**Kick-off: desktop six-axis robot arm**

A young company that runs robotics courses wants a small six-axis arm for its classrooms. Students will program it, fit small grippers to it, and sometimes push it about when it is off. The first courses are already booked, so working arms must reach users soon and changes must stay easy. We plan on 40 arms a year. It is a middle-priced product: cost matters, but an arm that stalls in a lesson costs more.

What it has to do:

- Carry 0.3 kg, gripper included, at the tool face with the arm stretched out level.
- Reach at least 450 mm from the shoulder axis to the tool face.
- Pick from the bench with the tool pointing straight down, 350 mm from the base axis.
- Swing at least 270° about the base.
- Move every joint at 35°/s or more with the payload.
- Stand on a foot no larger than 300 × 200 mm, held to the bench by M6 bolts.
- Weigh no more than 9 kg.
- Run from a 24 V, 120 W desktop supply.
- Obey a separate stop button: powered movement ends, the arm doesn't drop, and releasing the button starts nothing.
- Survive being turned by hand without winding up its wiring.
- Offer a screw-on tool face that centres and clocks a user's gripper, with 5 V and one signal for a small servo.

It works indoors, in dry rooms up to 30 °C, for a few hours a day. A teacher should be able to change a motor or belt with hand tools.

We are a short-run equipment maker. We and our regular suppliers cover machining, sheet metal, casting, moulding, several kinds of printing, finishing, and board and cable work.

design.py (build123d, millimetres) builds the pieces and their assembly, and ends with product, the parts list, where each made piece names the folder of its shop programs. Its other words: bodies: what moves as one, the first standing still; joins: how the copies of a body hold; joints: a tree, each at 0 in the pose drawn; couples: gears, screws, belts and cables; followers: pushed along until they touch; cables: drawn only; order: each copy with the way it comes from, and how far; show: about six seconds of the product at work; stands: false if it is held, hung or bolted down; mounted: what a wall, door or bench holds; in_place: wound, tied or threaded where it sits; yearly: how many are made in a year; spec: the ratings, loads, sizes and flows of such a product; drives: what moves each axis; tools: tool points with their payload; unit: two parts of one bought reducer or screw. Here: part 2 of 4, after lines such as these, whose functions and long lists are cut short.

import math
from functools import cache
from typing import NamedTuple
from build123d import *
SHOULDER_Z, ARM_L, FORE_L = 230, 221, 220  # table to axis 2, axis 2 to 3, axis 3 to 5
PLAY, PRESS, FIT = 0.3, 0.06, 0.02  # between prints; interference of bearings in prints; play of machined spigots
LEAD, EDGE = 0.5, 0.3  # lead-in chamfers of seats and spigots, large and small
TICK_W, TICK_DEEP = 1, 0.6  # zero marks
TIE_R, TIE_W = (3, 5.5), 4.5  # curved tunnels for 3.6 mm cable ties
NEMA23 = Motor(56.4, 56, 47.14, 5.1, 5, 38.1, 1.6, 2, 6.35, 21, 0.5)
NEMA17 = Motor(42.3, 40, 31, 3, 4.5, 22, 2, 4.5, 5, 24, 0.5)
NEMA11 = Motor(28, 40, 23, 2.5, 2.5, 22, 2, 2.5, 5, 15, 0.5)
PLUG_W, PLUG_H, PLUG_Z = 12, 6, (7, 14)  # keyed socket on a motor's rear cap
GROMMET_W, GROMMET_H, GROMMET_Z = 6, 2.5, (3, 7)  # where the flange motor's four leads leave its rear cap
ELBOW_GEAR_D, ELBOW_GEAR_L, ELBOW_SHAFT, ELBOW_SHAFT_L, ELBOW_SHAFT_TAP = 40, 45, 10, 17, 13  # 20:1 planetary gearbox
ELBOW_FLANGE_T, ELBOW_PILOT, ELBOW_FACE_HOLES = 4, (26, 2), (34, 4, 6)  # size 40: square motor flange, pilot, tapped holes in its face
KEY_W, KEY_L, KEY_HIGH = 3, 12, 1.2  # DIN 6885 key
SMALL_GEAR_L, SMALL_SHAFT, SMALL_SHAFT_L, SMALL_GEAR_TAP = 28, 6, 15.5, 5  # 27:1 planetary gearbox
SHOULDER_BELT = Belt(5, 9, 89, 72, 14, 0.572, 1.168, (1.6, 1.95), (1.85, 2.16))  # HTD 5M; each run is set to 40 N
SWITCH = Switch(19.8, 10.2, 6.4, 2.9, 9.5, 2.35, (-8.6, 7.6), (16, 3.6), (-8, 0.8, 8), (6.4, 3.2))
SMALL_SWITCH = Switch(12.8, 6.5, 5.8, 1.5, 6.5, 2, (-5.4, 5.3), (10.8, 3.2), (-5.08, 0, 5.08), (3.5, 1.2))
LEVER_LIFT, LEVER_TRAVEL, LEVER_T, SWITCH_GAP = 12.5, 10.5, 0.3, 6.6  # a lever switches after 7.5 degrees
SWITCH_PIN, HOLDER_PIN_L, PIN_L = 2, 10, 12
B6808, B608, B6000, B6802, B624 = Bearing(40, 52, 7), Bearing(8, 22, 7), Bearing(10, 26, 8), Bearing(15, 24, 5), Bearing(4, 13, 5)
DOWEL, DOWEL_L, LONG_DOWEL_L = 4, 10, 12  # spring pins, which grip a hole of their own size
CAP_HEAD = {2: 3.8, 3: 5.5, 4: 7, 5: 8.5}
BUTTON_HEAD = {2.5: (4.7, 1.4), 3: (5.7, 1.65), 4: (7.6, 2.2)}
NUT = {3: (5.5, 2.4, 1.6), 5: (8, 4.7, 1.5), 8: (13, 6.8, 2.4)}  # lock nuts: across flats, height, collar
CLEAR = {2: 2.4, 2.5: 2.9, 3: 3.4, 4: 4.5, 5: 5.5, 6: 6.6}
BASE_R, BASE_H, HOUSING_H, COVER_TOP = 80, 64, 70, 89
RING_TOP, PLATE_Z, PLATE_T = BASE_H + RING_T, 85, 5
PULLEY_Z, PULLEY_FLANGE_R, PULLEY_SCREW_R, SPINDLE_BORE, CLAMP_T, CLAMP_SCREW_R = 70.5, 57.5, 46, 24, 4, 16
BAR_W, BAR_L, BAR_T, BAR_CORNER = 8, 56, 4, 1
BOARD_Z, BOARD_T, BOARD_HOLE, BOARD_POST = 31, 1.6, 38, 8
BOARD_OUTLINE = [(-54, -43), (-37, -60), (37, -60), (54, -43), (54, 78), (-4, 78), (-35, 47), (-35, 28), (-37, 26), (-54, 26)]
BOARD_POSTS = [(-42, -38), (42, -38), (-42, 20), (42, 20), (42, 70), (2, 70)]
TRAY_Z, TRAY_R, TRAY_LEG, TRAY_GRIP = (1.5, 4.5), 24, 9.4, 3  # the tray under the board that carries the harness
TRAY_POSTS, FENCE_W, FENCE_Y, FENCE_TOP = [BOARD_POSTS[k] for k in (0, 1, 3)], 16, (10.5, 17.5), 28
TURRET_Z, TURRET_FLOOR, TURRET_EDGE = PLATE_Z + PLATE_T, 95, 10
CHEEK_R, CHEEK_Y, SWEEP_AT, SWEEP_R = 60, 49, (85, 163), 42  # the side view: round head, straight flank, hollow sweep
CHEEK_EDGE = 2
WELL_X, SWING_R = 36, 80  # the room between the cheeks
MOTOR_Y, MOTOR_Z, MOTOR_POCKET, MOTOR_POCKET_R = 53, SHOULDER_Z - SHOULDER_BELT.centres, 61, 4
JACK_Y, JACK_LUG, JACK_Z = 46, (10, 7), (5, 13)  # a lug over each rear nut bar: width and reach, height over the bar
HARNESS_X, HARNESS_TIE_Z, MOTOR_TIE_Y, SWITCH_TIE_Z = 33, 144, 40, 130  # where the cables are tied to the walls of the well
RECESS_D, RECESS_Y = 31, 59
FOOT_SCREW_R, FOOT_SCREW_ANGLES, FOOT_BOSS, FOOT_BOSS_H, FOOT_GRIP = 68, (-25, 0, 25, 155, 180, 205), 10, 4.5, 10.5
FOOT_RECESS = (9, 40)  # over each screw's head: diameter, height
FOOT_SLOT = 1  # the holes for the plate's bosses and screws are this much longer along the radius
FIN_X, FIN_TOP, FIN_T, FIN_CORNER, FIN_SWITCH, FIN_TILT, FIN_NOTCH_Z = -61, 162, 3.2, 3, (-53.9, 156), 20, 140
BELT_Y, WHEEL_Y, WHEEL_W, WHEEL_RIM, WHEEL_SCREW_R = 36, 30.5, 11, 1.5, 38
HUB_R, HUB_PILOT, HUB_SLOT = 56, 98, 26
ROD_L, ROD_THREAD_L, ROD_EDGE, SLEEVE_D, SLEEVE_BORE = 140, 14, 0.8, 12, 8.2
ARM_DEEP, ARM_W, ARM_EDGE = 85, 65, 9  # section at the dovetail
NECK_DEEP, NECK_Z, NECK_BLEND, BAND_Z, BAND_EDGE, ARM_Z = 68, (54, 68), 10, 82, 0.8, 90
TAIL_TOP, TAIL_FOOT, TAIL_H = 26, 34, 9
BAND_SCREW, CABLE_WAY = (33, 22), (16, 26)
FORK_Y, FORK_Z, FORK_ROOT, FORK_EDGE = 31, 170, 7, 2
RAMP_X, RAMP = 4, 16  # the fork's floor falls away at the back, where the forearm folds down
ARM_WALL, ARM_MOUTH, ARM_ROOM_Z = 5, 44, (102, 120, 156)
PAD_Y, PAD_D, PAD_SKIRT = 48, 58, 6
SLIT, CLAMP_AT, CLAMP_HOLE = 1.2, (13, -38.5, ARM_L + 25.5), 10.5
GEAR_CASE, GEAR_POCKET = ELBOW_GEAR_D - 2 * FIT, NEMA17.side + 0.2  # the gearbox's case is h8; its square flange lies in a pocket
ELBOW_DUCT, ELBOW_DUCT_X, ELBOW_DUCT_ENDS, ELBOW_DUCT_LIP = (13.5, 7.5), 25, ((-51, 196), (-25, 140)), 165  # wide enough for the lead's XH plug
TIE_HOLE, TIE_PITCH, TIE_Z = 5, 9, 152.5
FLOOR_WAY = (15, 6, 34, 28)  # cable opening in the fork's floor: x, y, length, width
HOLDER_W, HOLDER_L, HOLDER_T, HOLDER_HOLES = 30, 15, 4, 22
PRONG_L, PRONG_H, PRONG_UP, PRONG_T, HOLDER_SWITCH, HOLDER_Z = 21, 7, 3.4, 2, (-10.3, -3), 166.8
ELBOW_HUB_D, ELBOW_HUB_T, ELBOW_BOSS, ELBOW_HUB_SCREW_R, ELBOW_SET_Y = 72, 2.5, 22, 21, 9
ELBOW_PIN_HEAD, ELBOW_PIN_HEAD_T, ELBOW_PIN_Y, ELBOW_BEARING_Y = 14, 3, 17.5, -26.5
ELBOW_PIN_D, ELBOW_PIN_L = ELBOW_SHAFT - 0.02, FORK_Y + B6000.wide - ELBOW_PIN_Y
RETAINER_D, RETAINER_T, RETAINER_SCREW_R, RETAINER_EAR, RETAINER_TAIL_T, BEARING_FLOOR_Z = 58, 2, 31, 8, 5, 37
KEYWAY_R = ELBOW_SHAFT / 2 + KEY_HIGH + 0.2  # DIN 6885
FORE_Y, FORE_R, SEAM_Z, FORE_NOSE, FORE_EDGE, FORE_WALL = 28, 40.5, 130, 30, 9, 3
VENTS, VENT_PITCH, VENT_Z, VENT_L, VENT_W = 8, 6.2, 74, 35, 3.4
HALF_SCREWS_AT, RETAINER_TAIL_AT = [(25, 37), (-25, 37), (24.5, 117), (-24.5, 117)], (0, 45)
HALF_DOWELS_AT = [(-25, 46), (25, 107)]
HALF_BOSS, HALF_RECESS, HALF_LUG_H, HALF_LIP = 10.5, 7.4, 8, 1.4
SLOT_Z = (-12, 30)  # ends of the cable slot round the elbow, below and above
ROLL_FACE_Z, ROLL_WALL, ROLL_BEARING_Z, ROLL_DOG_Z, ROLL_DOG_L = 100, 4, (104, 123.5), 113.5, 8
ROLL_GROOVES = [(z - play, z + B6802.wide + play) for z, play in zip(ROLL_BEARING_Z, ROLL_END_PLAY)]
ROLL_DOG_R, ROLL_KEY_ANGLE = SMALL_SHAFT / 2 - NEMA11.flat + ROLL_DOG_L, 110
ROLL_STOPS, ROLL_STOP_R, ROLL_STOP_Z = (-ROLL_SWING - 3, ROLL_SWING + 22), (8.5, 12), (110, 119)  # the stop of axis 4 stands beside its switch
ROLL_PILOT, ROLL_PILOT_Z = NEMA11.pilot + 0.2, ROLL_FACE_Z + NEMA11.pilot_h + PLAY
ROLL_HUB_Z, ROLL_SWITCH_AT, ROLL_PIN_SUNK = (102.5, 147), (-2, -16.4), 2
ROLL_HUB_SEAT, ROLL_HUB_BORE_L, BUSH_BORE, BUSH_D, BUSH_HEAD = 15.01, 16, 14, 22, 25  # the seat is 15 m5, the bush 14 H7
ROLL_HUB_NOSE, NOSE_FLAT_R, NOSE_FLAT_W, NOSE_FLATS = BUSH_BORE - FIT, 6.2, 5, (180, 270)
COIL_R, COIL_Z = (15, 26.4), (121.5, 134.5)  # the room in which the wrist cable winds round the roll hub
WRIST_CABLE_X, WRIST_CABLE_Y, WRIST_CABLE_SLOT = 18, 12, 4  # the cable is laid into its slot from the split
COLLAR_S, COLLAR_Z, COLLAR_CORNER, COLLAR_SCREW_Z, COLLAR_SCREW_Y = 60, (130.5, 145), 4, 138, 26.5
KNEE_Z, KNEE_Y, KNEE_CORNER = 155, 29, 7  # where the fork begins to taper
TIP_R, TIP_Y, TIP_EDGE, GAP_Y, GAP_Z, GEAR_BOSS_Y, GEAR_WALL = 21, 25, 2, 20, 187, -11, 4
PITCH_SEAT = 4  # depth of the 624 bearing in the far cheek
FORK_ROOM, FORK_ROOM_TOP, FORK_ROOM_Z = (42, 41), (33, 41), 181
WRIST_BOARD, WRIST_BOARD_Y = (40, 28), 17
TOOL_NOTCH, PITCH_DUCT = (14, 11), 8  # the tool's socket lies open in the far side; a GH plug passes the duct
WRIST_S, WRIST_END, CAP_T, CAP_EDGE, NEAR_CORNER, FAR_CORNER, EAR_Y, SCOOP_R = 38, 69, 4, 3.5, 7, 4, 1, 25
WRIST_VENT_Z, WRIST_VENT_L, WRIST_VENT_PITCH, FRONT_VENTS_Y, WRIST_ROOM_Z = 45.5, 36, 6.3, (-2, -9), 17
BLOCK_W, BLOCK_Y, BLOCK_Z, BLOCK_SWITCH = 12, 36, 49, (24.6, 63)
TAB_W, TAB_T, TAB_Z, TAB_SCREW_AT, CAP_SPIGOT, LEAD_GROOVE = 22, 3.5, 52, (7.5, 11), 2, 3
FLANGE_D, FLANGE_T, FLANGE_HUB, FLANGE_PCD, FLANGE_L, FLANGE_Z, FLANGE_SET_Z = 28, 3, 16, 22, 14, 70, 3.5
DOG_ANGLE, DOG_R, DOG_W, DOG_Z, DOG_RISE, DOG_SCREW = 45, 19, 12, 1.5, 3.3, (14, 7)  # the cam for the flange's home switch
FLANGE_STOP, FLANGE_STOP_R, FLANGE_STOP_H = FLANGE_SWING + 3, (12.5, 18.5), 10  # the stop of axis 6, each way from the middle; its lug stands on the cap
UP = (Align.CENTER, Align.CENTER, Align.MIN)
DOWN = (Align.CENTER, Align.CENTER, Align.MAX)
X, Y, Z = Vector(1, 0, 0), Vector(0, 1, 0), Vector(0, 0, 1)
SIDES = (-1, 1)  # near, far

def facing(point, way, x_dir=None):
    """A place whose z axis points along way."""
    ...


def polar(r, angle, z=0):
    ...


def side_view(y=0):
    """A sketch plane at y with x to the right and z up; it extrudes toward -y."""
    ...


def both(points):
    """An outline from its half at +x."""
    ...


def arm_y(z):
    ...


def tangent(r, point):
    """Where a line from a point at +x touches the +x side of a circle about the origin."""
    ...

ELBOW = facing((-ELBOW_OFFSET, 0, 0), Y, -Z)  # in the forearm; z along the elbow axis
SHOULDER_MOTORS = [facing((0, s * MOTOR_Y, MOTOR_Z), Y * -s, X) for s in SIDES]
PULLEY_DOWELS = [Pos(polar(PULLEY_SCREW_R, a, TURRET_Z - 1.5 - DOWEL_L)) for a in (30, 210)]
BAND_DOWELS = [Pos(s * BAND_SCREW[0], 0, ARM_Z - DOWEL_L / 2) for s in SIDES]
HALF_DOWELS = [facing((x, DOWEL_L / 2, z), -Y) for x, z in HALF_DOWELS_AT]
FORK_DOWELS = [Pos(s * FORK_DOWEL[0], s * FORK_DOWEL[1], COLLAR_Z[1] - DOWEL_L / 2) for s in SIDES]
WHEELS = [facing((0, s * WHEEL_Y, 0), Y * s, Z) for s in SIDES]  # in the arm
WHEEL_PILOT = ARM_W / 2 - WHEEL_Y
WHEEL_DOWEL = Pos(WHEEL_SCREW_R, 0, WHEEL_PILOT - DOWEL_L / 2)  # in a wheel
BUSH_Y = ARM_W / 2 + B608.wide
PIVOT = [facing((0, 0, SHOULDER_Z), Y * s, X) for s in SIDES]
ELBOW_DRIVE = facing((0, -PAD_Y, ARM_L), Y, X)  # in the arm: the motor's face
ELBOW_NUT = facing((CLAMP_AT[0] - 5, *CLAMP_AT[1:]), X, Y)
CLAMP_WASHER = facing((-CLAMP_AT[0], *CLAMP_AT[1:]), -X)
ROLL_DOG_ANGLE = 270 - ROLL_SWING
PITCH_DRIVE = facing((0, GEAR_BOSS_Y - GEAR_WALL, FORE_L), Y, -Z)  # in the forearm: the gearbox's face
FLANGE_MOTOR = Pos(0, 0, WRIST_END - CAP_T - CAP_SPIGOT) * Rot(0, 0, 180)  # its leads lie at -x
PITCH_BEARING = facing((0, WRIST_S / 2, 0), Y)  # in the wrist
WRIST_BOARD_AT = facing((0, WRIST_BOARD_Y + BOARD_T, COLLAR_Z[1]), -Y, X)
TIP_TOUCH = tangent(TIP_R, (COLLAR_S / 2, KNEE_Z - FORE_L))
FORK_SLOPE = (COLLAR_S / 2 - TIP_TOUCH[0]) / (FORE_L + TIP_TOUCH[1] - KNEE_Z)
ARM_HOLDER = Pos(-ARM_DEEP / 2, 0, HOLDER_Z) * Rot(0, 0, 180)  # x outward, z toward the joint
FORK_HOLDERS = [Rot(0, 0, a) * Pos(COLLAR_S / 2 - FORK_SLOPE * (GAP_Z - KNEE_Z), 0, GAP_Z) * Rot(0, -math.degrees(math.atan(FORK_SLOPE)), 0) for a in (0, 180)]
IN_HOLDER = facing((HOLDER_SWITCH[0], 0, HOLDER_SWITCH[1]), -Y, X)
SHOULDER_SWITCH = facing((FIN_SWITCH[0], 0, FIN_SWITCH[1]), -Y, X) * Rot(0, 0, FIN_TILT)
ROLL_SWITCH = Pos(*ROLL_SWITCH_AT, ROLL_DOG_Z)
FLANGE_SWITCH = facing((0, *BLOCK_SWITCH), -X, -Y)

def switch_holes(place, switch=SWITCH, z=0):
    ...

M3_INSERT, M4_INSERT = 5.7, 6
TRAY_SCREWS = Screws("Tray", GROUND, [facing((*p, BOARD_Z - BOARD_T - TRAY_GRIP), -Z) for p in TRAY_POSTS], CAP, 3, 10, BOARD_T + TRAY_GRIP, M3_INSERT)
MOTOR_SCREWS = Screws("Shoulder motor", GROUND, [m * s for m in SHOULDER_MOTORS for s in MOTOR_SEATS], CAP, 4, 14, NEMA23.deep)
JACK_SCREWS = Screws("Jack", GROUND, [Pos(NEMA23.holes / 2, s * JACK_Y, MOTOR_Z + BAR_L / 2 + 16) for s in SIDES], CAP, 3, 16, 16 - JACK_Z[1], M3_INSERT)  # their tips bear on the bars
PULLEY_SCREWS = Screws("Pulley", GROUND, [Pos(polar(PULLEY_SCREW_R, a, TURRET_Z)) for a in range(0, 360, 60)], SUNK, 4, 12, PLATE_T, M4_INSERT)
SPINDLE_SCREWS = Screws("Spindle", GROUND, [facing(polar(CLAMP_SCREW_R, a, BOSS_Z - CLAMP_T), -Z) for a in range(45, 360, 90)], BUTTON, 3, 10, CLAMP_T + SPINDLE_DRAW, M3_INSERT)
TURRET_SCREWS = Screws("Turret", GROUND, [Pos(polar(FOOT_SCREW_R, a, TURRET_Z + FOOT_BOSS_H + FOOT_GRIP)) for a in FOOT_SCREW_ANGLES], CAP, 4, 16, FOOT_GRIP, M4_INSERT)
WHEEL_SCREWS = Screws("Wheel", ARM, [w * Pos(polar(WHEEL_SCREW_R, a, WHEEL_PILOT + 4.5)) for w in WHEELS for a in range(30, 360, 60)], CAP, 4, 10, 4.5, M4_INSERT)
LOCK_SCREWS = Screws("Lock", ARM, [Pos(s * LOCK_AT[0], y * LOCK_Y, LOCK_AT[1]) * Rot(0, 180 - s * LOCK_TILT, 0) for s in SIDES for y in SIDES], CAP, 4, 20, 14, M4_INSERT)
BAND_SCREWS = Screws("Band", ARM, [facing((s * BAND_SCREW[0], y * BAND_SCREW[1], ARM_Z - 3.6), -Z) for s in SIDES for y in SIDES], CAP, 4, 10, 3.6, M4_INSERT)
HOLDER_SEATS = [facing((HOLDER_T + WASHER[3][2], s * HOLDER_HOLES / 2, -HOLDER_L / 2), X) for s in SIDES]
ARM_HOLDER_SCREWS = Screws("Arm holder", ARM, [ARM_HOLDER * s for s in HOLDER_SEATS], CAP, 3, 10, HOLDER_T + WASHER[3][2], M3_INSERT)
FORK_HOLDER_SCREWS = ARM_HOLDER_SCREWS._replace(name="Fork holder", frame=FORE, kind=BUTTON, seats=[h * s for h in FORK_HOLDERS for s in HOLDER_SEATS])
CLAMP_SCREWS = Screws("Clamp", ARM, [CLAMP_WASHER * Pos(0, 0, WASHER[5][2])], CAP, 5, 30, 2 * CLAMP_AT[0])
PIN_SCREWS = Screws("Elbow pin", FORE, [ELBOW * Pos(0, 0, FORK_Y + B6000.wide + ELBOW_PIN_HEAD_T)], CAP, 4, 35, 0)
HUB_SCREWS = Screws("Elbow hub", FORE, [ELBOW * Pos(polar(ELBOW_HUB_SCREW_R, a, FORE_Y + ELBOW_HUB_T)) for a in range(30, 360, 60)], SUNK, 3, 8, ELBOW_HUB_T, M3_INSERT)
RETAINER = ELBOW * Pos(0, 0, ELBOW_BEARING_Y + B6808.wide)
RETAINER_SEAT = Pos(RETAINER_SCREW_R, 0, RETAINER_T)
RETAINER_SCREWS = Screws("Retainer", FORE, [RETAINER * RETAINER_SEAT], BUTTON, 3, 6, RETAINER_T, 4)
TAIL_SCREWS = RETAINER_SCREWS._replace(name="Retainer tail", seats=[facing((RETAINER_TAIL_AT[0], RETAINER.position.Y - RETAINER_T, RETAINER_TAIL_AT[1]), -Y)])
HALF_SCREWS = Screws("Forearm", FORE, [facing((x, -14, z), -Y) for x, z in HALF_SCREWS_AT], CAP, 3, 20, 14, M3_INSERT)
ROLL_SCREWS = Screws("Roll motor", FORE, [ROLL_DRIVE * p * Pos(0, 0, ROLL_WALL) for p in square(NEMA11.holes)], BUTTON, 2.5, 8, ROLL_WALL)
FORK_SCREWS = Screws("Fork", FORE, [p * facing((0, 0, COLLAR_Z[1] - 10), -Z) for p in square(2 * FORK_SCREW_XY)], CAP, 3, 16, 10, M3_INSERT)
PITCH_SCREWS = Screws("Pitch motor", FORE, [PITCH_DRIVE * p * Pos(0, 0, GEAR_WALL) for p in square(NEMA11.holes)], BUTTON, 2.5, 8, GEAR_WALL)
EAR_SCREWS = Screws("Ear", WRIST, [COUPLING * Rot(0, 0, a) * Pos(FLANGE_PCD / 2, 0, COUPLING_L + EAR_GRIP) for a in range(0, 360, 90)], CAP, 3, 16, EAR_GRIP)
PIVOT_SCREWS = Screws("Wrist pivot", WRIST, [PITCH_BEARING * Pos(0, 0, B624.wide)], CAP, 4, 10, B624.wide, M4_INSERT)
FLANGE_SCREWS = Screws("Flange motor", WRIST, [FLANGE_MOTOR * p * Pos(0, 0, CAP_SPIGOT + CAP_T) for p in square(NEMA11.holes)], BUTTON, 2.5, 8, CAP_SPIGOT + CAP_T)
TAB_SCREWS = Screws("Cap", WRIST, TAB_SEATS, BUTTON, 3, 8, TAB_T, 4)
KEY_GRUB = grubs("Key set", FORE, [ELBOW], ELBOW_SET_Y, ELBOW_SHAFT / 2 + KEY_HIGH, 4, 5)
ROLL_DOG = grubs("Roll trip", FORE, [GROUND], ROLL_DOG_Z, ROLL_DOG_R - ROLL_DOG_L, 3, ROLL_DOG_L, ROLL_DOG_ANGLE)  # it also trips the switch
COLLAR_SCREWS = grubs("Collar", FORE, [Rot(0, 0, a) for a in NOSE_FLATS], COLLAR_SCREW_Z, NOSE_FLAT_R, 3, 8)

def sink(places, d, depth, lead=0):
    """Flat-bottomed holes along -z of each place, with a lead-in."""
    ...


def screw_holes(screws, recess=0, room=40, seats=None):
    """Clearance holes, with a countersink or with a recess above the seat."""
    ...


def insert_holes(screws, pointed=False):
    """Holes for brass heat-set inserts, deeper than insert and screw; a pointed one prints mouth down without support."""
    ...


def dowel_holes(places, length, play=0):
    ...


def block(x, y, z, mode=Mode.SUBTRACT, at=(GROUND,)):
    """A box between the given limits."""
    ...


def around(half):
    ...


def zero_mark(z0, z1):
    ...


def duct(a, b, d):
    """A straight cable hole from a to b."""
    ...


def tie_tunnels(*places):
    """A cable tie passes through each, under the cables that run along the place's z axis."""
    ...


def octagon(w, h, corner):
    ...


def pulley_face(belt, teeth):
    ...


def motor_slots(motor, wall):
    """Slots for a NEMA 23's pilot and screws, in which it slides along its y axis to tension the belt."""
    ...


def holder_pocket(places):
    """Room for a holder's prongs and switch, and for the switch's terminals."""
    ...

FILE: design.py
def make_rotary_plate():
    """Joins pulley and turret; its six bosses locate the turret."""
    with BuildPart() as plate:
        with Locations((0, 0, PLATE_Z)):
            Cylinder(BASE_R, PLATE_T, align=UP)
        with Locations(*TURRET_SCREWS.mouths):
            Cylinder(FOOT_BOSS / 2, FOOT_BOSS_H, align=DOWN)
        chamfer(plate.edges().group_by(Axis.Z)[-1], LEAD)
        sink([Pos(0, 0, TURRET_Z)], SPINDLE_BORE + 2, PLATE_T)
        screw_holes(PULLEY_SCREWS)
        insert_holes(TURRET_SCREWS)
        dowel_holes(PULLEY_DOWELS, DOWEL_L, 0.2)
        zero_mark(PLATE_Z, TURRET_Z)
    return plate.part


@cache
def make_nut_bar():
    """Takes two screws of a NEMA 23 behind its slots."""
    with BuildPart() as bar:
        with BuildSketch():
            RectangleRounded(BAR_W, BAR_L, BAR_CORNER)
            with GridLocations(0, NEMA23.holes, 1, 2):
                Circle(MOTOR_SCREWS.d / 2, mode=Mode.SUBTRACT)
        extrude(amount=BAR_T)
    return bar.part


def make_controller_board():
    """Bare board, parts on top; it hangs upside down, and the harness comes through its middle"""
    with BuildPart() as board:
        with BuildSketch():
            Polygon(*[(-x, y) for x, y in BOARD_OUTLINE], align=None)
            Circle(BOARD_HOLE / 2, mode=Mode.SUBTRACT)
            with Locations(*[(-x, y) for x, y in BOARD_POSTS]):
                Circle(1.6, mode=Mode.SUBTRACT)
        extrude(amount=BOARD_T)
    return board.part


def make_cable_tray():
    """Keeps the harness off the bench; the bundle is tied to its fence, so that no twist reaches the plugs"""
    with BuildPart() as tray:
        with BuildSketch(Plane.XY.offset(TRAY_Z[0])):
            Polygon(*TRAY_POSTS, align=None)
            offset(amount=TRAY_LEG / 2 + 1)
            Circle(TRAY_R)
        extrude(amount=TRAY_Z[1] - TRAY_Z[0])
        with Locations(*[(*p, TRAY_Z[0]) for p in TRAY_POSTS]):
            Cylinder(TRAY_LEG / 2, BOARD_Z - BOARD_T - TRAY_Z[0], align=UP)
        block(around(FENCE_W / 2), FENCE_Y, (TRAY_Z[0], FENCE_TOP), Mode.ADD)
        tie_tunnels(Pos(0, FENCE_Y[0], FENCE_TOP - TIE_W))
        screw_holes(TRAY_SCREWS, CAP_HEAD[3] + 0.7)
        sink([Pos(s.position.X, s.position.Y, TRAY_Z[1]) for s in SPINDLE_SCREWS.seats], 5, TRAY_Z[1])  # a driver reaches the spindle's screws
    return tray.part


# ---------------------------------------------------------------- turret and shoulder
def make_turret():
    """A cylinder cut to the side view of a fork, with pockets for the two shoulder motors."""
    head, sweep = Vector(0, SHOULDER_Z), Vector(SWEEP_AT)
    flank = polar(1, math.degrees(math.atan2(sweep.Y - head.Y, sweep.X) + math.acos((CHEEK_R + SWEEP_R) / (sweep - head).length)))
    with BuildPart() as turret:
        with BuildSketch(Plane.XZ):
            with BuildLine():
                Polyline((0, TURRET_Z), (sweep.X, TURRET_Z), (sweep.X, sweep.Y - SWEEP_R))
                RadiusArc((sweep.X, sweep.Y - SWEEP_R), sweep - flank * SWEEP_R, SWEEP_R)
                Line(sweep - flank * SWEEP_R, head + flank * CHEEK_R)
                RadiusArc(head + flank * CHEEK_R, (0, SHOULDER_Z + CHEEK_R), -CHEEK_R)
                mirror(about=Plane.YZ)
            make_face()
        extrude(amount=BASE_R + 1, both=True)
        Cylinder(BASE_R, SHOULDER_Z + CHEEK_R + 1, align=UP, mode=Mode.INTERSECT)
        fillet([e for e in turret.edges() if e.bounding_box().min.Z > TURRET_Z + 1], TURRET_EDGE)
        with BuildSketch(Plane.XZ):  # room for hub, belts and harness
            with Locations((0, SHOULDER_Z)):
                Circle(SWING_R)
            with Locations((0, TURRET_FLOOR)):
                Rectangle(2 * WELL_X, SHOULDER_Z - TURRET_FLOOR, align=(Align.CENTER, Align.MIN))
        extrude(amount=CHEEK_Y, both=True, mode=Mode.SUBTRACT)
        chamfer([e for e in turret.edges() if abs(abs(e.center().Y) - CHEEK_Y) < 0.01 and e.bounding_box().min.Z > SHOULDER_Z - SWING_R + 15], CHEEK_EDGE)
        for side, motor, pivot in zip(SIDES, SHOULDER_MOTORS, PIVOT):
            block(around(JACK_LUG[0] / 2), (0, -side * JACK_LUG[1]), JACK_Z, Mode.ADD, [Pos(NEMA23.holes / 2, side * CHEEK_Y, MOTOR_Z + BAR_L / 2)])
            with BuildSketch(Plane(motor)):
                RectangleRounded(MOTOR_POCKET, MOTOR_POCKET, MOTOR_POCKET_R)
            extrude(amount=MOTOR_Y - BASE_R, mode=Mode.SUBTRACT)
            motor_slots(motor, MOTOR_Y - CHEEK_Y)
            block((MOTOR_POCKET / 2 - 1.5, WELL_X), around(PLUG_W / 2), (MOTOR_Y - BASE_R, MOTOR_Y - CHEEK_Y), at=[motor])  # way for its cable
            sink([pivot * Pos(0, 0, BASE_R)], RECESS_D, BASE_R - RECESS_Y)
            sink([pivot * Pos(0, 0, RECESS_Y)], SLEEVE_D + 0.2, RECESS_Y - CHEEK_Y, LEAD)
        with BuildSketch(Plane.XY.offset(FIN_TOP)):  # fins for the home switch
            with Locations(*[((FIN_X - SWEEP_AT[0] + SWEEP_R + 1) / 2, s * (SWITCH_GAP + FIN_T) / 2) for s in SIDES]):
                RectangleRounded(SWEEP_R + 1 - SWEEP_AT[0] - FIN_X, FIN_T, 1.2)
        extrude(amount=SWEEP_AT[1] - SWEEP_R - FIN_TOP)
        with BuildSketch(Plane.XZ):  # their corners are rounded, clear of the hub at the end of its travel
            with Locations((FIN_X + FIN_CORNER, FIN_TOP - FIN_CORNER)):
                Rectangle(2 * FIN_CORNER, 2 * FIN_CORNER, align=(Align.MAX, Align.MIN))
                Circle(FIN_CORNER, mode=Mode.SUBTRACT)
        extrude(amount=SWITCH_GAP + FIN_T, both=True, mode=Mode.SUBTRACT)
        block((FIN_X, 1 - WELL_X), around(SWITCH_GAP / 2), (FIN_NOTCH_Z, SHOULDER_Z))
        tie_tunnels(Pos(WELL_X, 0, HARNESS_TIE_Z), Pos(-WELL_X, 0, SWITCH_TIE_Z), *[facing((WELL_X, s * MOTOR_TIE_Y, MOTOR_Z), Y) for s in SIDES])
        insert_holes(JACK_SCREWS)
        sink(switch_holes(SHOULDER_SWITCH, z=SWITCH_GAP / 2 + FIN_T), SWITCH_PIN, SWITCH_GAP + 2 * FIN_T)
        sink([s * Rot(180, 0, 0) for s in TURRET_SCREWS.seats], *FOOT_RECESS)
        for wide, depth in ((FOOT_BOSS + PLAY, FOOT_BOSS_H), (CLEAR[TURRET_SCREWS.d], FOOT_BOSS_H + FOOT_GRIP)):
            with BuildSketch(Plane.XY.offset(TURRET_Z)):  # radial slots: their flanks locate the turret, however it shrinks
                with Locations(*[Rot(0, 0, a) * Pos(FOOT_SCREW_R, 0) for a in FOOT_SCREW_ANGLES]):
                    SlotCenterToCenter(FOOT_SLOT, wide)
            extrude(amount=depth, mode=Mode.SUBTRACT)
        chamfer(turret.faces().sort_by(Axis.Z)[0].inner_wires().edges(), LEAD)
        sink([Pos(0, 0, TURRET_FLOOR)], SPINDLE_BORE + 4, TURRET_FLOOR - TURRET_Z, 2)
        block(around(TICK_W / 2), (-BASE_R, -CHEEK_Y), (SHOULDER_Z + CHEEK_R - TICK_DEEP, SHOULDER_Z + CHEEK_R + 1))  # zero mark
        zero_mark(TURRET_Z, TURRET_FLOOR)
    return turret.part


def make_shoulder_hub():
    """The drum between the wheels, with the neck that holds the dovetail."""
    with BuildPart() as hub:
        for z, deep, wide in ((NECK_Z[0] - 20, NECK_DEEP, 2 * WHEEL_Y - 3), (NECK_Z[0], NECK_DEEP, 2 * WHEEL_Y - 3), (NECK_Z[1], ARM_DEEP, ARM_W), (BAND_Z, ARM_DEEP, ARM_W)):
            with BuildSketch(Plane.XY.offset(z)):
                RectangleRounded(deep, wide, ARM_EDGE)
        loft(ruled=True)
        with BuildSketch() as drum:
            Polygon((0, -ARM_W / 2), *[(r, s * y) for s in SIDES for r, y in ((HUB_PILOT / 2 - LEAD, ARM_W / 2), (HUB_PILOT / 2, ARM_W / 2 - LEAD), (HUB_PILOT / 2, WHEEL_Y - PLAY), (HUB_R, WHEEL_Y - PLAY))[::-s]], (0, ARM_W / 2), align=None)
            fillet(drum.vertices().group_by(Axis.X)[-1], 4)
        revolve(axis=Axis.Y)
        fillet([e for e in hub.edges().filter_by(Axis.Y) if abs(abs(e.center().X) - NECK_DEEP / 2) < 0.01 and e.center().Z < NECK_Z[0] - 1], NECK_BLEND)
        with BuildSketch(Plane.XZ):
            Polygon(*both([(TAIL_FOOT / 2 + PLAY / 2, BAND_Z - TAIL_H - PLAY), (TAIL_TOP / 2 + PLAY, BAND_Z)]), align=None)
        extrude(amount=ARM_W, both=True, mode=Mode.SUBTRACT)
        with BuildSketch(Plane.XZ):  # cable way: in at the back, past the rod, out through the neck
            Polygon((-CABLE_WAY[0] / 2, BAND_Z), (-CABLE_WAY[0] / 2, 20), (-20, 10), (-20, -24), (-42, -50), (0, -70), (60, -50), (64, 16), (26, 16), (26, 30),
                    (CABLE_WAY[0] / 2, 62), (CABLE_WAY[0] / 2, BAND_Z), align=None)
        extrude(amount=HUB_SLOT / 2, both=True, mode=Mode.SUBTRACT)
        faces = [w * Pos(0, 0, WHEEL_PILOT) for w in WHEELS]
        sink(faces, SLEEVE_D + 0.6, ARM_W / 2)
        sink(faces, B608.lip, 1)
        insert_holes(WHEEL_SCREWS)
        dowel_holes([w * WHEEL_DOWEL for w in WHEELS], DOWEL_L)
        screw_holes(LOCK_SCREWS, 8, 20)
        block(around(TICK_W / 2), (-ARM_W, TICK_DEEP - ARM_W / 2), (NECK_Z[0], BAND_Z))  # zero mark
    return hub.part


@cache
def make_shoulder_wheel():
    """72 teeth, HTD 5M, with a plain rim outside the belt and the seat of a 608 bearing."""
    with BuildPart() as wheel:
        with BuildSketch():
            add(pulley_face(SHOULDER_BELT, SHOULDER_BELT.wheel))
        extrude(amount=WHEEL_W)
        with Locations((0, 0, WHEEL_W)):
            Cylinder(SHOULDER_BELT.radius(SHOULDER_BELT.wheel), WHEEL_RIM, align=UP)
        sink([Rot(180, 0, 0)], HUB_PILOT + PLAY, WHEEL_PILOT, LEAD)
        sink([facing((0, 0, WHEEL_PILOT), -Z)], B608.outside - PRESS, B608.wide, LEAD)
        sink([Pos(0, 0, WHEEL_W + WHEEL_RIM)], B608.lip, WHEEL_W)
        dowel_holes([WHEEL_DOWEL], DOWEL_L + 2 * LEAD)
        screw_holes(WHEEL_SCREWS, 8, seats=[WHEELS[0].inverse() * s for s in WHEEL_SCREWS.seats[:6]])
    return wheel.part


def make_pivot_rod():
    """Ground 8 h6 shaft with M8 at both ends."""
    with BuildPart() as rod:
        Cylinder(B608.bore / 2, ROD_L)
        chamfer(rod.edges().filter_by(GeomType.CIRCLE), ROD_EDGE)
    return rod.part


def sleeve(length):
    with BuildPart() as part:
        Cylinder(SLEEVE_D / 2, length, align=UP)
        chamfer(part.edges().filter_by(GeomType.CIRCLE), EDGE)
        sink([Pos(0, 0, length)], SLEEVE_BORE, length)
    return part.part


def make_pivot_tube():
    """Stands between the inner rings of the shoulder bearings"""
    return sleeve(ARM_W)


@cache
def make_pivot_bush():
    """Carries the nut's force through the cheek to the inner ring"""
    return sleeve(RECESS_Y - BUSH_Y)


def make_dovetail_connector():
    """The white band under the upper arm; its tail slides into the hub from the side."""
    with BuildPart() as band:
        with BuildSketch(Plane.XY.offset(BAND_Z)):
            RectangleRounded(ARM_DEEP, ARM_W, ARM_EDGE)
        extrude(amount=ARM_Z - BAND_Z)
        chamfer(band.edges().group_by(Axis.Z)[0] + band.edges().group_by(Axis.Z)[-1], BAND_EDGE)
        with BuildSketch(Plane.XZ):
            Polygon(*both([(TAIL_FOOT / 2 - PLAY / 2, BAND_Z - TAIL_H), (TAIL_TOP / 2, BAND_Z)]), align=None)
        extrude(amount=ARM_W / 2 - BAND_EDGE - 0.2, both=True)
        chamfer(band.edges().group_by(Axis.Z)[0], LEAD)
        with BuildSketch(Plane.XY.offset(ARM_Z)):
            RectangleRounded(*CABLE_WAY, 3)
        extrude(amount=-ARM_Z, mode=Mode.SUBTRACT)
        screw_holes(BAND_SCREWS, 8, 6)
        sink([m * Pos(0, 0, 4) for m in LOCK_SCREWS.mouths], LOCK_SCREWS.d + 1, 16)
        dowel_holes(BAND_DOWELS, DOWEL_L, 0.2)
    return band.part


# ---------------------------------------------------------------- upper arm and elbow
def make_upper_arm():
    """A hollow beam that widens into the elbow fork; the near cheek keys the gearbox by its square flange, and is slit to clamp it."""
    top, elbow = ARM_L + ARM_DEEP / 2, [facing((0, 0, ARM_L), Y * s) for s in SIDES]
    with BuildPart() as arm:
        with BuildSketch(Plane.XZ):
            Polygon(*both([(ARM_DEEP / 2, ARM_Z), (ARM_DEEP / 2, ARM_L)]), align=None)
            with Locations((0, ARM_L)):
                Circle(ARM_DEEP / 2)
        extrude(amount=ARM_W, both=True)
        with BuildSketch(Plane.YZ):
            Polygon(*both([(arm_y(ARM_Z), ARM_Z), (arm_y(top + 1), top + 1)]), align=None)
        extrude(amount=ARM_DEEP, both=True, mode=Mode.INTERSECT)
        fillet([e for e in arm.edges() if e.center().Z > ARM_Z + 1 and e.bounding_box().size.Y < ARM_W / 2], ARM_EDGE)
        with Locations(*[e * Pos(0, 0, PAD_Y) for e in elbow]):  # flat pads, square to the axis
            Cone(PAD_D / 2 + PAD_SKIRT * 0.6, PAD_D / 2, PAD_SKIRT + 0.5, align=DOWN)
        with Locations(*[e * Pos(0, 0, PAD_Y) for e in elbow]):
            Cone(PAD_D / 2 + 0.2, PAD_D / 2 + 5, 4, align=UP, mode=Mode.SUBTRACT)
        for tilt in (0, RAMP):
            with BuildSketch(Plane(Pos(RAMP_X, 0, FORK_Z) * Rot(0, tilt, 0) * Plane.YZ.location)):
                RectangleRounded(2 * FORK_Y, top, FORK_ROOT, align=(Align.CENTER, Align.MIN))
            extrude(amount=ARM_DEEP, both=True, mode=Mode.SUBTRACT)
        fillet(arm.edges().filter_by(Axis.Y).sort_by_distance((-ARM_DEEP / 2, 0, FORK_Z))[0], FORK_EDGE)  # it runs on round both cheeks
        inside = ARM_DEEP - 2 * ARM_WALL
        for z, deep, wide in ((ARM_Z, ARM_MOUTH, ARM_MOUTH), (ARM_ROOM_Z[0], ARM_MOUTH, ARM_MOUTH), *((z, inside, 2 * (arm_y(z) - ARM_WALL)) for z in ARM_ROOM_Z[1:])):
            with BuildSketch(Plane.XY.offset(z)):
                RectangleRounded(deep, wide, ARM_EDGE - 3)
        loft(ruled=True, mode=Mode.SUBTRACT)
        block((-ARM_WALL - 4, -1), around(HOLDER_W / 2 + 1), (-HOLDER_L, 0), Mode.ADD, [ARM_HOLDER])
        holder_pocket([ARM_HOLDER])
        with BuildSketch(Plane.XY.offset(FORK_Z)):
            with Locations(FLOOR_WAY[:2]):
                RectangleRounded(*FLOOR_WAY[2:], 5)
        extrude(amount=ARM_ROOM_Z[2] - FORK_Z, mode=Mode.SUBTRACT)
        with BuildSketch(Plane(ELBOW_DRIVE)):
            Polygon(*octagon(GEAR_POCKET / 2, GEAR_POCKET / 2, NEMA17.corner), align=None)
        extrude(amount=ELBOW_FLANGE_T, mode=Mode.SUBTRACT)
        sink([elbow[0] * Pos(0, 0, PAD_Y - ELBOW_FLANGE_T)], ELBOW_GEAR_D, PAD_Y - FORK_Y, LEAD)
        block(around(SLIT / 2), (-ARM_W, -FORK_Y), (ARM_L, top + 1))
        screw_holes(CLAMP_SCREWS, CLAMP_HOLE, seats=[CLAMP_WASHER])
        with BuildSketch(Plane(ELBOW_NUT)):
            RegularPolygon((NUT[5][0] + 0.2) / 2, 6, major_radius=False)
        extrude(amount=ARM_DEEP / 2, mode=Mode.SUBTRACT)
        sink([facing((0, FORK_Y, ARM_L), -Y)], B6000.outside - PRESS, B6000.wide, LEAD)
        sink([elbow[1] * Pos(0, 0, PAD_Y)], B6000.lip, PAD_Y - FORK_Y, LEAD)
        sink([facing((s * TIE_PITCH / 2, -arm_y(TIE_Z) - 1, TIE_Z), -Y) for s in SIDES], TIE_HOLE, ARM_WALL + 3)  # for a cable tie
        mouth, end = (Vector(ELBOW_DUCT_X, *p) for p in ELBOW_DUCT_ENDS)
        with BuildSketch(Plane(facing(mouth, end - mouth, X))):  # for the elbow motor's lead
            SlotOverall(*ELBOW_DUCT)
        extrude(amount=(end - mouth).length, mode=Mode.SUBTRACT)
        sink([facing((ELBOW_DUCT_X, -arm_y(ELBOW_DUCT_LIP) - 2, ELBOW_DUCT_LIP), -Y)], ELBOW_DUCT[0], ARM_WALL)  # blunts the duct's lip
        insert_holes(BAND_SCREWS)
        insert_holes(ARM_HOLDER_SCREWS)
        dowel_holes(BAND_DOWELS, DOWEL_L)
    return arm.part


@cache
def make_switch_holder():
    """A plate with two prongs, between which a lever switch is pinned."""
    with BuildPart() as holder:
        block((0, HOLDER_T), around(HOLDER_W / 2), (-HOLDER_L, 0), Mode.ADD)
        for s in SIDES:
            block((-PRONG_L, 0), (s * SWITCH_GAP / 2, s * (SWITCH_GAP / 2 + PRONG_T)), (-PRONG_H, PRONG_UP), Mode.ADD)
        chamfer(holder.edges().group_by(Axis.Z)[-1].group_by(Axis.X)[-1], PRONG_UP - 1)
        chamfer(holder.edges().filter_by(Axis.Z).group_by(Axis.X)[0], LEAD)
        screw_holes(ARM_HOLDER_SCREWS, seats=HOLDER_SEATS)
        sink(switch_holes(IN_HOLDER, z=HOLDER_W / 2), SWITCH_PIN, HOLDER_W)
    return holder.part


def make_elbow_hub():
    """Keyed to the gearbox shaft and screwed to the far half of the forearm."""
    face, boss = FORE_Y + ELBOW_HUB_T, (ELBOW_BOSS - FIT) / 2
    with BuildPart() as hub:
        with BuildSketch(Plane.XZ):
            Polygon((0, 0), (boss - LEAD, 0), (boss, LEAD), (boss, FORE_Y), (ELBOW_HUB_D / 2, FORE_Y), (ELBOW_HUB_D / 2, face),
                    (B6000.inner / 2, face), (B6000.inner / 2, FORK_Y), (0, FORK_Y), align=None)
        revolve(axis=Axis.Z)
        sink([Pos(0, 0, FORK_Y), Rot(180, 0, 0)], ELBOW_SHAFT, FORK_Y, EDGE)
        block((0, KEYWAY_R), around(KEY_W / 2), (0, FORK_Y))
        screw_holes(HUB_SCREWS, seats=[ELBOW.inverse() * s for s in HUB_SCREWS.seats])
        sink([facing((ELBOW_BOSS / 2, 0, ELBOW_SET_Y), X)], KEY_GRUB.d, (ELBOW_BOSS - ELBOW_SHAFT) / 2 + 1)
    return hub.part


def make_elbow_pin():
    """Runs through the far bearing into the elbow hub; one screw draws it to the gearbox shaft"""
    r, under = ELBOW_PIN_D / 2, ELBOW_PIN_L
    with BuildPart() as pin:
        with BuildSketch(Plane.XZ):
            Polygon((0, 0), (r - LEAD, 0), (r, LEAD), (r, under), (ELBOW_PIN_HEAD / 2, under), (ELBOW_PIN_HEAD / 2, under + ELBOW_PIN_HEAD_T), (0, under + ELBOW_PIN_HEAD_T), align=None)
        revolve(axis=Axis.Z)
        sink([Pos(0, 0, under + ELBOW_PIN_HEAD_T)], CLEAR[PIN_SCREWS.d], under + ELBOW_PIN_HEAD_T)
    return pin.part


# ---------------------------------------------------------------- forearm and roll
def forearm_outline(inset, end):
    """The side view: round at the elbow, tapering to the collar, cut off at end."""
    x, z = tangent(FORE_R, (FORE_NOSE, SEAM_Z))
    slope, shrink = (x - FORE_NOSE) / (SEAM_Z - z), 1 - inset / FORE_R
    x, z = x * shrink, z * shrink
    with BuildSketch(Plane.XZ) as outline:
        with BuildLine():
            Polyline((x, z), (x - slope * (end - z), end), (slope * (end - z) - x, end), (-x, z))
            ThreePointArc((x, z), (0, inset - FORE_R), (-x, z))
        make_face()
    return outline.sketch


@cache
def forearm_body(inset, end):
    with BuildPart() as body:
        extrude(forearm_outline(inset, end), amount=FORE_Y - inset, both=True)
        fillet([e for e in body.edges() if e.center().Z < end - 1 and e.bounding_box().size.Y < 1], FORE_EDGE - inset)
    return body.part

def forearm_half(side):
    """What the two halves share: shell, motor wall, bearing seats, cable room, vents and the roll motor's screw holes."""
    seat, lip = B6802.outside / 2, B6802.lip / 2
    with BuildPart() as half:
        add(forearm_body(0, SEAM_Z))
        add(forearm_body(FORE_WALL, ROLL_FACE_Z), mode=Mode.SUBTRACT)
        block(around(ARM_DEEP), (0, -side * ARM_DEEP), around(FORE_L))
        with BuildSketch(Plane.XZ):  # pilot of the gearbox, seats of the two 6802 bearings, room for the trip screw
            rear, front = ROLL_GROOVES
            Polygon((0, ROLL_FACE_Z), (ROLL_PILOT / 2, ROLL_FACE_Z), (ROLL_PILOT / 2, ROLL_PILOT_Z), (lip, ROLL_PILOT_Z), (lip, rear[0]), (seat, rear[0]), (seat, rear[1]), (lip, rear[1]),
                    (lip, ROLL_DOG_Z - 3), (ROLL_DOG_R + 1, ROLL_DOG_Z - 3), (ROLL_DOG_R + 1, ROLL_DOG_Z + 3), (lip, ROLL_DOG_Z + 3),
                    (lip, front[0]), (seat, front[0]), (seat, front[1]), (lip, front[1]), (lip, SEAM_Z), (0, SEAM_Z), align=None)
            Polygon((COIL_R[0], COIL_Z[0]), (COIL_R[1], COIL_Z[0]), (COIL_R[1], SEAM_Z), (COIL_R[0], SEAM_Z), align=None)
        revolve(axis=Axis.Z, mode=Mode.SUBTRACT)
        with BuildSketch(side_view(side * FORE_Y)):
            with Locations((0, VENT_Z)), GridLocations(0, VENT_PITCH, 1, VENTS):
                SlotOverall(VENT_L, VENT_W)
        extrude(amount=side * FORE_WALL, mode=Mode.SUBTRACT)
        screw_holes(ROLL_SCREWS, BUTTON_HEAD[2.5][0] + 0.7)
    return half.part


def forearm_rim(inset):
    """The inner strip of the wall at the split, for the lip that locates the halves."""
    return forearm_outline(inset, ROLL_FACE_Z + FORE_WALL - inset) - forearm_outline(FORE_WALL, ROLL_FACE_Z)


def make_forearm_near_half():
    """Runs on the gearbox in a 6808 bearing, and holds the roll's switch and stop."""
    with BuildPart() as half:
        add(forearm_half(-1))
        with BuildSketch(side_view(0)):
            with Locations(*HALF_SCREWS_AT[:2], HALF_DOWELS_AT[0]):
                Circle(HALF_BOSS / 2)
            with Locations(*[(x + math.copysign(5, x), z) for x, z in HALF_SCREWS_AT[:2]]):
                Rectangle(10, 3)
        extrude(amount=FORE_Y - FORE_WALL)
        with BuildPart():  # a thick floor round the bearing
            add(forearm_body(FORE_WALL / 2, SEAM_Z))
            block(around(FORE_R), (-FORE_Y, RETAINER.position.Y), (-FORE_R, BEARING_FLOOR_Z), Mode.INTERSECT)
        with Locations(*TAIL_SCREWS.mouths):
            Cylinder(HALF_BOSS / 2, B6808.wide - 1, align=UP)
        extrude(forearm_rim(FORE_WALL - HALF_LIP - 0.2), amount=HALF_LIP + 0.3, dir=-Y, mode=Mode.SUBTRACT)
        sink([RETAINER], B6808.outside - PRESS, B6808.wide, LEAD)
        insert_holes(RETAINER_SCREWS)
        sink([ELBOW], B6808.lip, FORE_Y)
        screw_holes(HALF_SCREWS, HALF_RECESS)
        screw_holes(TAIL_SCREWS, HALF_RECESS)
        dowel_holes(HALF_DOWELS, DOWEL_L + 2 * LEAD)
        block((-SMALL_SWITCH.length / 2 - 2, SMALL_SWITCH.length / 2 + 0.2), (-7, 12), around(SMALL_SWITCH.thick / 2 + 0.1), at=[ROLL_SWITCH])
        sink(switch_holes(ROLL_SWITCH, SMALL_SWITCH, COIL_Z[0] - ROLL_DOG_Z), SWITCH_PIN, ROLL_PIN_SUNK + PIN_L)
        block((0, SMALL_SWITCH.length / 2 + 0.2), (-8, -3), (ROLL_FACE_Z - ROLL_DOG_Z, 0), at=[ROLL_SWITCH])  # the switch's lead and its PH plug pass here
        with BuildSketch(Plane.XY.offset(ROLL_STOP_Z[0])):  # the trip screw meets a flank of this lug at either end, and so can't pass the switch
            Polygon(*[(Rot(0, 0, ROLL_DOG_ANGLE + a) * Pos(r, s * ROLL_DOG.d / 2)).position for s, a in zip(SIDES, ROLL_STOPS) for r in ROLL_STOP_R[::s]], align=None)
        extrude(amount=ROLL_STOP_Z[1] - ROLL_STOP_Z[0])
    return half.part


def make_bearing_retainer():
    """Keeps the elbow's 6808 bearing in the near half: by an ear, and by a tail that is screwed from outside"""
    tail = RETAINER.inverse() * TAIL_SCREWS.mouths[0]
    with BuildPart() as retainer:
        with BuildSketch():
            SlotCenterPoint(tail.position / 2, tail.position, RETAINER_EAR)
        extrude(amount=RETAINER_TAIL_T)
        with BuildSketch():
            Circle(RETAINER_D / 2)
            SlotCenterPoint((RETAINER_SCREW_R / 2, 0), (RETAINER_SCREW_R, 0), RETAINER_EAR)
        extrude(amount=RETAINER_T)
        sink([Pos(0, 0, RETAINER_TAIL_T)], B6808.lip, RETAINER_TAIL_T)
        screw_holes(RETAINER_SCREWS, seats=[RETAINER_SEAT])
        sink([tail], TAIL_SCREWS.d + 1, RETAINER_TAIL_T)
    return retainer.part


def make_forearm_far_half():
    """Takes the elbow hub and the inserts, and leads the cables in at the back and on to the collar."""
    with BuildPart() as half:
        add(forearm_half(1))
        with BuildSketch(side_view(0)):
            lugs = [*HALF_SCREWS_AT[:2], HALF_DOWELS_AT[0]]
            with Locations(*lugs):
                Circle(HALF_BOSS / 2 - 0.5)
            with Locations(*[(x + math.copysign(5.5, x), z) for x, z in lugs]):
                Rectangle(11, HALF_BOSS - 1.3)
        extrude(amount=-HALF_LUG_H)
        with Locations(ELBOW * Pos(0, 0, FORE_Y - 1)):
            Cylinder(ELBOW_HUB_SCREW_R + 4.5, M3_INSERT, align=DOWN)
        extrude(forearm_rim(FORE_WALL - HALF_LIP), amount=HALF_LIP, dir=-Y)
        block(around(FORE_R), (-FORE_WALL, 0), (ROLL_FACE_Z - 1, SEAM_Z))
        block(around(FORE_R), (-FORE_WALL, 0), (HALF_SCREWS_AT[0][1] - 2, HALF_SCREWS_AT[0][1] + 2))
        sink([ELBOW * Pos(0, 0, FORE_Y)], ELBOW_BOSS, FORE_Y, LEAD)
        for side, end in zip(SIDES, SLOT_Z):
            block((0, side * (FORE_R + 1)), (-FORE_WALL, FORE_Y - FORE_EDGE), (-FORE_R - 1, end))
        with BuildSketch(Plane.XY.offset(ROLL_FACE_Z + ROLL_WALL + 4)):  # the wrist cable bends here into its coil
            SlotArc(CenterArc((0, 0), sum(COIL_R) / 2 + 0.5, 38, 50, mode=Mode.PRIVATE), COIL_R[1] - COIL_R[0] - 2)
        extrude(amount=COIL_Z[0] - ROLL_FACE_Z, mode=Mode.SUBTRACT)
        block(around(WRIST_CABLE_SLOT / 2), (0, WRIST_CABLE_Y + 3), (ROLL_FACE_Z, COIL_Z[0]), at=[Pos(WRIST_CABLE_X, 0)])
        duct(polar(ROLL_DOG_R, ROLL_KEY_ANGLE, ROLL_DOG_Z), polar(FORE_R, ROLL_KEY_ANGLE, ROLL_DOG_Z), 3)  # a key reaches the trip screw
        dowel_holes(HALF_DOWELS, DOWEL_L)
        insert_holes(HALF_SCREWS)
        insert_holes(HUB_SCREWS)
    return half.part


def make_roll_hub():
    """Sits on the roll gearbox's shaft and runs in two 6802 bearings; two flats on its nose take the collar's set screws"""
    (rear, front), r, seat, seat_end = ROLL_HUB_Z, ROLL_HUB_NOSE / 2, ROLL_HUB_SEAT / 2, ROLL_BEARING_Z[1] + B6802.wide - LEAD
    with BuildPart() as hub:
        with BuildSketch(Plane.XZ):
            Polygon((0, rear), (B6802.inner / 2, rear), (B6802.inner / 2, ROLL_BEARING_Z[0]), (seat, ROLL_BEARING_Z[0]), (seat, seat_end - LEAD), (r, seat_end),
                    (r, front - LEAD), (r - LEAD, front), (0, front), align=None)
        revolve(axis=Axis.Z)
        sink([facing((0, 0, rear), -Z)], SMALL_SHAFT, ROLL_HUB_BORE_L, EDGE)
        sink([facing(polar(seat, ROLL_DOG_ANGLE, ROLL_DOG_Z), polar(1, ROLL_DOG_ANGLE))], ROLL_DOG.d, seat)
        block((NOSE_FLAT_R, seat), around(seat), around(NOSE_FLAT_W / 2), at=[Rot(0, 0, a) * Pos(0, 0, COLLAR_SCREW_Z) for a in NOSE_FLATS])
    return hub.part


def make_collar_bush():
    """Knurled and pressed into the collar; it bears on the front bearing's inner ring, and its set screws lock it on the hub"""
    rear, (start, end), front = ROLL_BEARING_Z[1] + B6802.wide, COLLAR_Z, ROLL_HUB_Z[1]
    with BuildPart() as bush:
        with BuildSketch(Plane.XZ):
            Polygon((0, rear), (B6802.inner / 2, rear), (B6802.inner / 2, start), (BUSH_D / 2 - LEAD, start), (BUSH_D / 2, start + LEAD), (BUSH_D / 2, end),
                    (BUSH_HEAD / 2, end), (BUSH_HEAD / 2, front), (0, front), align=None)
        revolve(axis=Axis.Z)
        sink([Pos(0, 0, front), facing((0, 0, rear), -Z)], BUSH_BORE, front - rear, EDGE)
        sink([facing(polar(BUSH_D / 2, a, COLLAR_SCREW_Z), polar(1, a)) for a in NOSE_FLATS], COLLAR_SCREWS.d, BUSH_D / 2)
    return bush.part


def make_collar():
    """Turns with the roll hub; the wrist cable winds in the groove in its back."""
    rear, front = COLLAR_Z
    with BuildPart() as collar:
        with BuildSketch(Plane.XY.offset(rear)):
            Polygon(*octagon(COLLAR_S / 2, COLLAR_S / 2, COLLAR_CORNER), align=None)
        extrude(amount=front - rear)
        with BuildSketch(Plane.XY.offset(rear)):
            Circle(COIL_R[1])
            Circle(COIL_R[0], mode=Mode.SUBTRACT)
        extrude(amount=COIL_Z[1] - rear, mode=Mode.SUBTRACT)
        with BuildSketch(Plane.XY.offset(rear)):  # the cable's way into the fork
            SlotArc(CenterArc((0, 0), sum(COIL_R) / 2, -45, 80, mode=Mode.PRIVATE), COIL_R[1] - COIL_R[0] - 1)
        extrude(amount=front - rear, mode=Mode.SUBTRACT)
        sink([Pos(0, 0, front)], BUSH_D - PRESS, front - rear, EDGE)
        screw_holes(COLLAR_SCREWS._replace(grip=COLLAR_SCREW_Y), CAP_HEAD[3] + 0.7, seats=[facing(polar(COLLAR_SCREW_Y, a, COLLAR_SCREW_Z), polar(1, a)) for a in NOSE_FLATS])
        screw_holes(FORK_SCREWS, CAP_HEAD[3] + 0.7)
        dowel_holes(FORK_DOWELS, DOWEL_L, 0.2)
    return collar.part


# ---------------------------------------------------------------- wrist
def make_wrist_fork():
    """Tapers from the collar to two thin cheeks; a boss inside the near one holds the geared motor."""
    half, tip, pitch = COLLAR_S / 2, FORE_L + TIP_R + 1, facing((0, 0, FORE_L), Y, X)
    flare = (KNEE_Y - TIP_Y) / (FORE_L - KNEE_Z)
    touch = (TIP_TOUCH[0], FORE_L + TIP_TOUCH[1])
    with BuildPart() as fork:
        with BuildSketch(Plane.XZ):
            with BuildLine():
                Polyline(touch, (half, KNEE_Z), (-half, KNEE_Z), (-touch[0], touch[1]))
                ThreePointArc(touch, (0, FORE_L + TIP_R), (-touch[0], touch[1]))
            make_face()
        extrude(amount=half, both=True)
        with BuildSketch(Plane.YZ):
            Polygon(*both([(KNEE_Y, KNEE_Z), (KNEE_Y - flare * (tip - KNEE_Z), tip)]), align=None)
        extrude(amount=COLLAR_S, both=True, mode=Mode.INTERSECT)
        fillet([e for e in fork.edges() if e.center().Z > KNEE_Z + 1 and e.bounding_box().size.Y < GAP_Y], TIP_EDGE)
        for z, corner in ((KNEE_Z, KNEE_CORNER), (tip, -1)):  # corner facets that run out toward the tip
            with BuildSketch(Plane.XY.offset(z)):
                Polygon(*octagon(half - FORK_SLOPE * (z - KNEE_Z) + 2, KNEE_Y - flare * (z - KNEE_Z) + 2, corner + 4), align=None)
        loft(ruled=True, mode=Mode.INTERSECT)
        for z, y, corner in ((COLLAR_Z[1], half, COLLAR_CORNER), (KNEE_Z, KNEE_Y, KNEE_CORNER)):
            with BuildSketch(Plane.XY.offset(z)):
                Polygon(*octagon(half, y, corner), align=None)
        loft(ruled=True)
        with BuildSketch(Plane.YZ):
            with Locations((0, GAP_Z)):
                RectangleRounded(2 * GAP_Y, FORE_L, 3, align=(Align.CENTER, Align.MIN))
        extrude(amount=COLLAR_S, both=True, mode=Mode.SUBTRACT)
        with Locations(pitch * Pos(0, 0, GEAR_BOSS_Y)):
            Cylinder(TIP_R - 0.2, GEAR_BOSS_Y + GAP_Y + 1, align=DOWN)
        with Locations(pitch * Pos(0, 0, GAP_Y + 1)):
            Cylinder(B624.outside / 2 + 1.5, TIP_Y + 1 - GAP_Y - 1, align=UP)
        for z, room in ((COLLAR_Z[1], FORK_ROOM), (KNEE_Z, FORK_ROOM), (FORK_ROOM_Z, FORK_ROOM_TOP)):
            with BuildSketch(Plane.XY.offset(z)):
                Polygon(*octagon(room[0] / 2, room[1] / 2, 4), align=None)
        loft(ruled=True, mode=Mode.SUBTRACT)
        block(around(WRIST_BOARD[0] / 2 + 0.15), (0, WRIST_BOARD[1] + 0.2), (-0.15, BOARD_T + 0.15), at=[WRIST_BOARD_AT])  # guides of the wrist board
        holder_pocket(FORK_HOLDERS)
        block(around(6), (-12, 4), (FORK_ROOM_Z - 1, GAP_Z + 1))  # cable way
        duct((0, -TIP_Y - 4, GAP_Z + 10), (0, 2 - GAP_Y, FORK_ROOM_Z - 6), PITCH_DUCT)  # for the pitch motor's lead
        block(around(TOOL_NOTCH[0] / 2), (0, TOOL_NOTCH[1]), (-half, 0), at=[WRIST_BOARD_AT])
        with BuildSketch(Plane(PITCH_DRIVE)):
            Polygon(*octagon(NEMA11.side / 2 + PLAY / 2, NEMA11.side / 2 + PLAY / 2, NEMA11.corner), align=None)
        extrude(amount=-TIP_Y, mode=Mode.SUBTRACT)
        sink([pitch * Pos(0, 0, GEAR_BOSS_Y)], NEMA11.pilot + 0.2, GEAR_WALL)
        screw_holes(PITCH_SCREWS, BUTTON_HEAD[2.5][0] + 0.7, COLLAR_S)  # the driver comes through the far cheek
        sink([pitch * Pos(polar(FLANGE_PCD / 2 + 0.5, a, half)) for a in range(0, 360, 90)], CAP_HEAD[3] + 1.1, half - GAP_Y)
        sink([pitch * Pos(0, 0, GAP_Y) * Rot(180, 0, 0)], B624.outside - PRESS, PITCH_SEAT, EDGE)
        sink([pitch * Pos(0, 0, half)], B624.lip, half - GAP_Y)
        insert_holes(FORK_SCREWS)
        insert_holes(FORK_HOLDER_SCREWS)
        dowel_holes(FORK_DOWELS, DOWEL_L)
    return fork.part


def make_wrist_board():
    """Bare board that shares the wrist cable out to two motors, three switches and the tool's socket"""
    with BuildPart() as board:
        Box(*WRIST_BOARD, BOARD_T, align=(Align.CENTER, Align.MIN, Align.MIN))
    return board.part


def wrist_section(z):
    with BuildSketch(Plane.XY.offset(z)) as section:
        Rectangle(WRIST_S, WRIST_S)
        fillet(section.vertices().group_by(Axis.Y)[0], NEAR_CORNER)
        fillet(section.vertices().filter_by(lambda v: v.Y > WRIST_S / 2 - 0.01), FAR_CORNER)
    return section.sketch


def switch_block(z0, z1):
    """The block at the far side of the wrist, slotted for the flange's home switch."""
    block(around(BLOCK_W / 2), (WRIST_S / 2 - FAR_CORNER, BLOCK_Y), (z0, z1), Mode.ADD)
    block(around(SWITCH.length / 2 + 0.2), (-SWITCH.below - SWITCH.terminal[0] - 3, SWITCH.height), around(SWITCH_GAP / 2), at=[FLANGE_SWITCH])


def make_wrist_body():
    """A slotted box round the flange motor, with one round ear on the pitch axis."""
    half, end, room = WRIST_S / 2, WRIST_END - CAP_T, NEMA11.side / 2 + 0.2
    with BuildPart() as body:
        with BuildSketch():
            Polygon((0, EAR_Y), (half, EAR_Y), (half, half), (0, half), align=None)
            fillet(vertices().group_by(Axis.X)[-1].sort_by(Axis.Y)[-1], FAR_CORNER)
        revolve(axis=Axis.Y, revolution_arc=180)
        extrude(wrist_section(0), amount=end)
        sink([facing((0, EAR_Y, 0), Y)], 2 * SCOOP_R, WRIST_S)  # clears the fork's boss
        with BuildSketch(Plane.XY.offset(WRIST_ROOM_Z)):
            Polygon(*octagon(room, room, NEMA11.corner - 0.2), align=None)
        extrude(amount=end, mode=Mode.SUBTRACT)
        for wall, places in ((facing((0, -half, WRIST_VENT_Z), -Y, X), [(k - 1.5) * WRIST_VENT_PITCH for k in range(4)]), (facing((half, 0, WRIST_VENT_Z), X, Y), FRONT_VENTS_Y)):
            with BuildSketch(Plane(wall)):
                with Locations(*[(x, 0) for x in places]):
                    SlotOverall(WRIST_VENT_L, VENT_W, rotation=90)
            extrude(amount=room - half - 0.5, mode=Mode.SUBTRACT)
        switch_block(BLOCK_Z, end)
        block(around(2), (room - 1, room + 2.8), (WRIST_ROOM_Z, end))  # groove for the switch's wires
        block((1 - room, -room - LEAD_GROOVE), around(GROMMET_W / 2 + 0.4), (WRIST_ROOM_Z, end))  # groove for the motor's grommet and leads
        sink(switch_holes(FLANGE_SWITCH, z=BLOCK_W / 2), SWITCH_PIN, BLOCK_W)
        screw_holes(EAR_SCREWS, CAP_HEAD[3] + 0.7)
        with BuildSketch(Plane(PITCH_BEARING)):  # only the inner ring touches the ear
            Circle(B624.outside / 2 + 0.5)
            Circle(B624.inner / 2 + 0.5, mode=Mode.SUBTRACT)
        extrude(amount=-0.6, mode=Mode.SUBTRACT)
        insert_holes(PIVOT_SCREWS)
        insert_holes(TAB_SCREWS)
    return body.part


def make_wrist_cap():
    """The end wall of the wrist, to which the motor is screwed; a spigot centres it, and two tabs at right angles hold it to the body."""
    half, back = WRIST_S / 2, WRIST_END - CAP_T
    with BuildPart() as cap:
        extrude(wrist_section(back), amount=CAP_T)
        fillet(cap.edges().group_by(Axis.Z)[-1], CAP_EDGE)
        for x, y in (((-half - TAB_T, -half), (-TAB_W / 2, half + TAB_T)), ((-half, -BLOCK_W / 2 - PLAY), (half, half + TAB_T))):
            block(x, y, (TAB_Z, WRIST_END), Mode.ADD)
        block((-half, -BLOCK_W / 2 - PLAY), (-TAB_W / 2, half), (back, WRIST_END), Mode.ADD)
        switch_block(back, WRIST_END)
        with BuildSketch(Plane.XY.offset(WRIST_END - CAP_EDGE)):  # the flange's cam meets a flank of this lug at either end
            Polygon(*[(Rot(0, 0, s * (180 - FLANGE_STOP)) * Pos(r, -s * DOG_W / 2)).position for s in SIDES for r in FLANGE_STOP_R[::-s]], align=None)
        extrude(amount=CAP_EDGE + FLANGE_STOP_H)
        with BuildSketch(Plane.XY.offset(back)):
            Polygon(*octagon(NEMA11.side / 2 + 0.1, NEMA11.side / 2 + 0.1, NEMA11.corner), align=None)
        extrude(amount=-CAP_SPIGOT)
        sink([FLANGE_MOTOR * Rot(180, 0, 0)], NEMA11.pilot + 0.2, NEMA11.pilot_h + 0.2, EDGE)
        sink([Pos(0, 0, WRIST_END)], NEMA11.shaft + 3, CAP_T)
        screw_holes(FLANGE_SCREWS)
        screw_holes(TAB_SCREWS)
    return cap.part
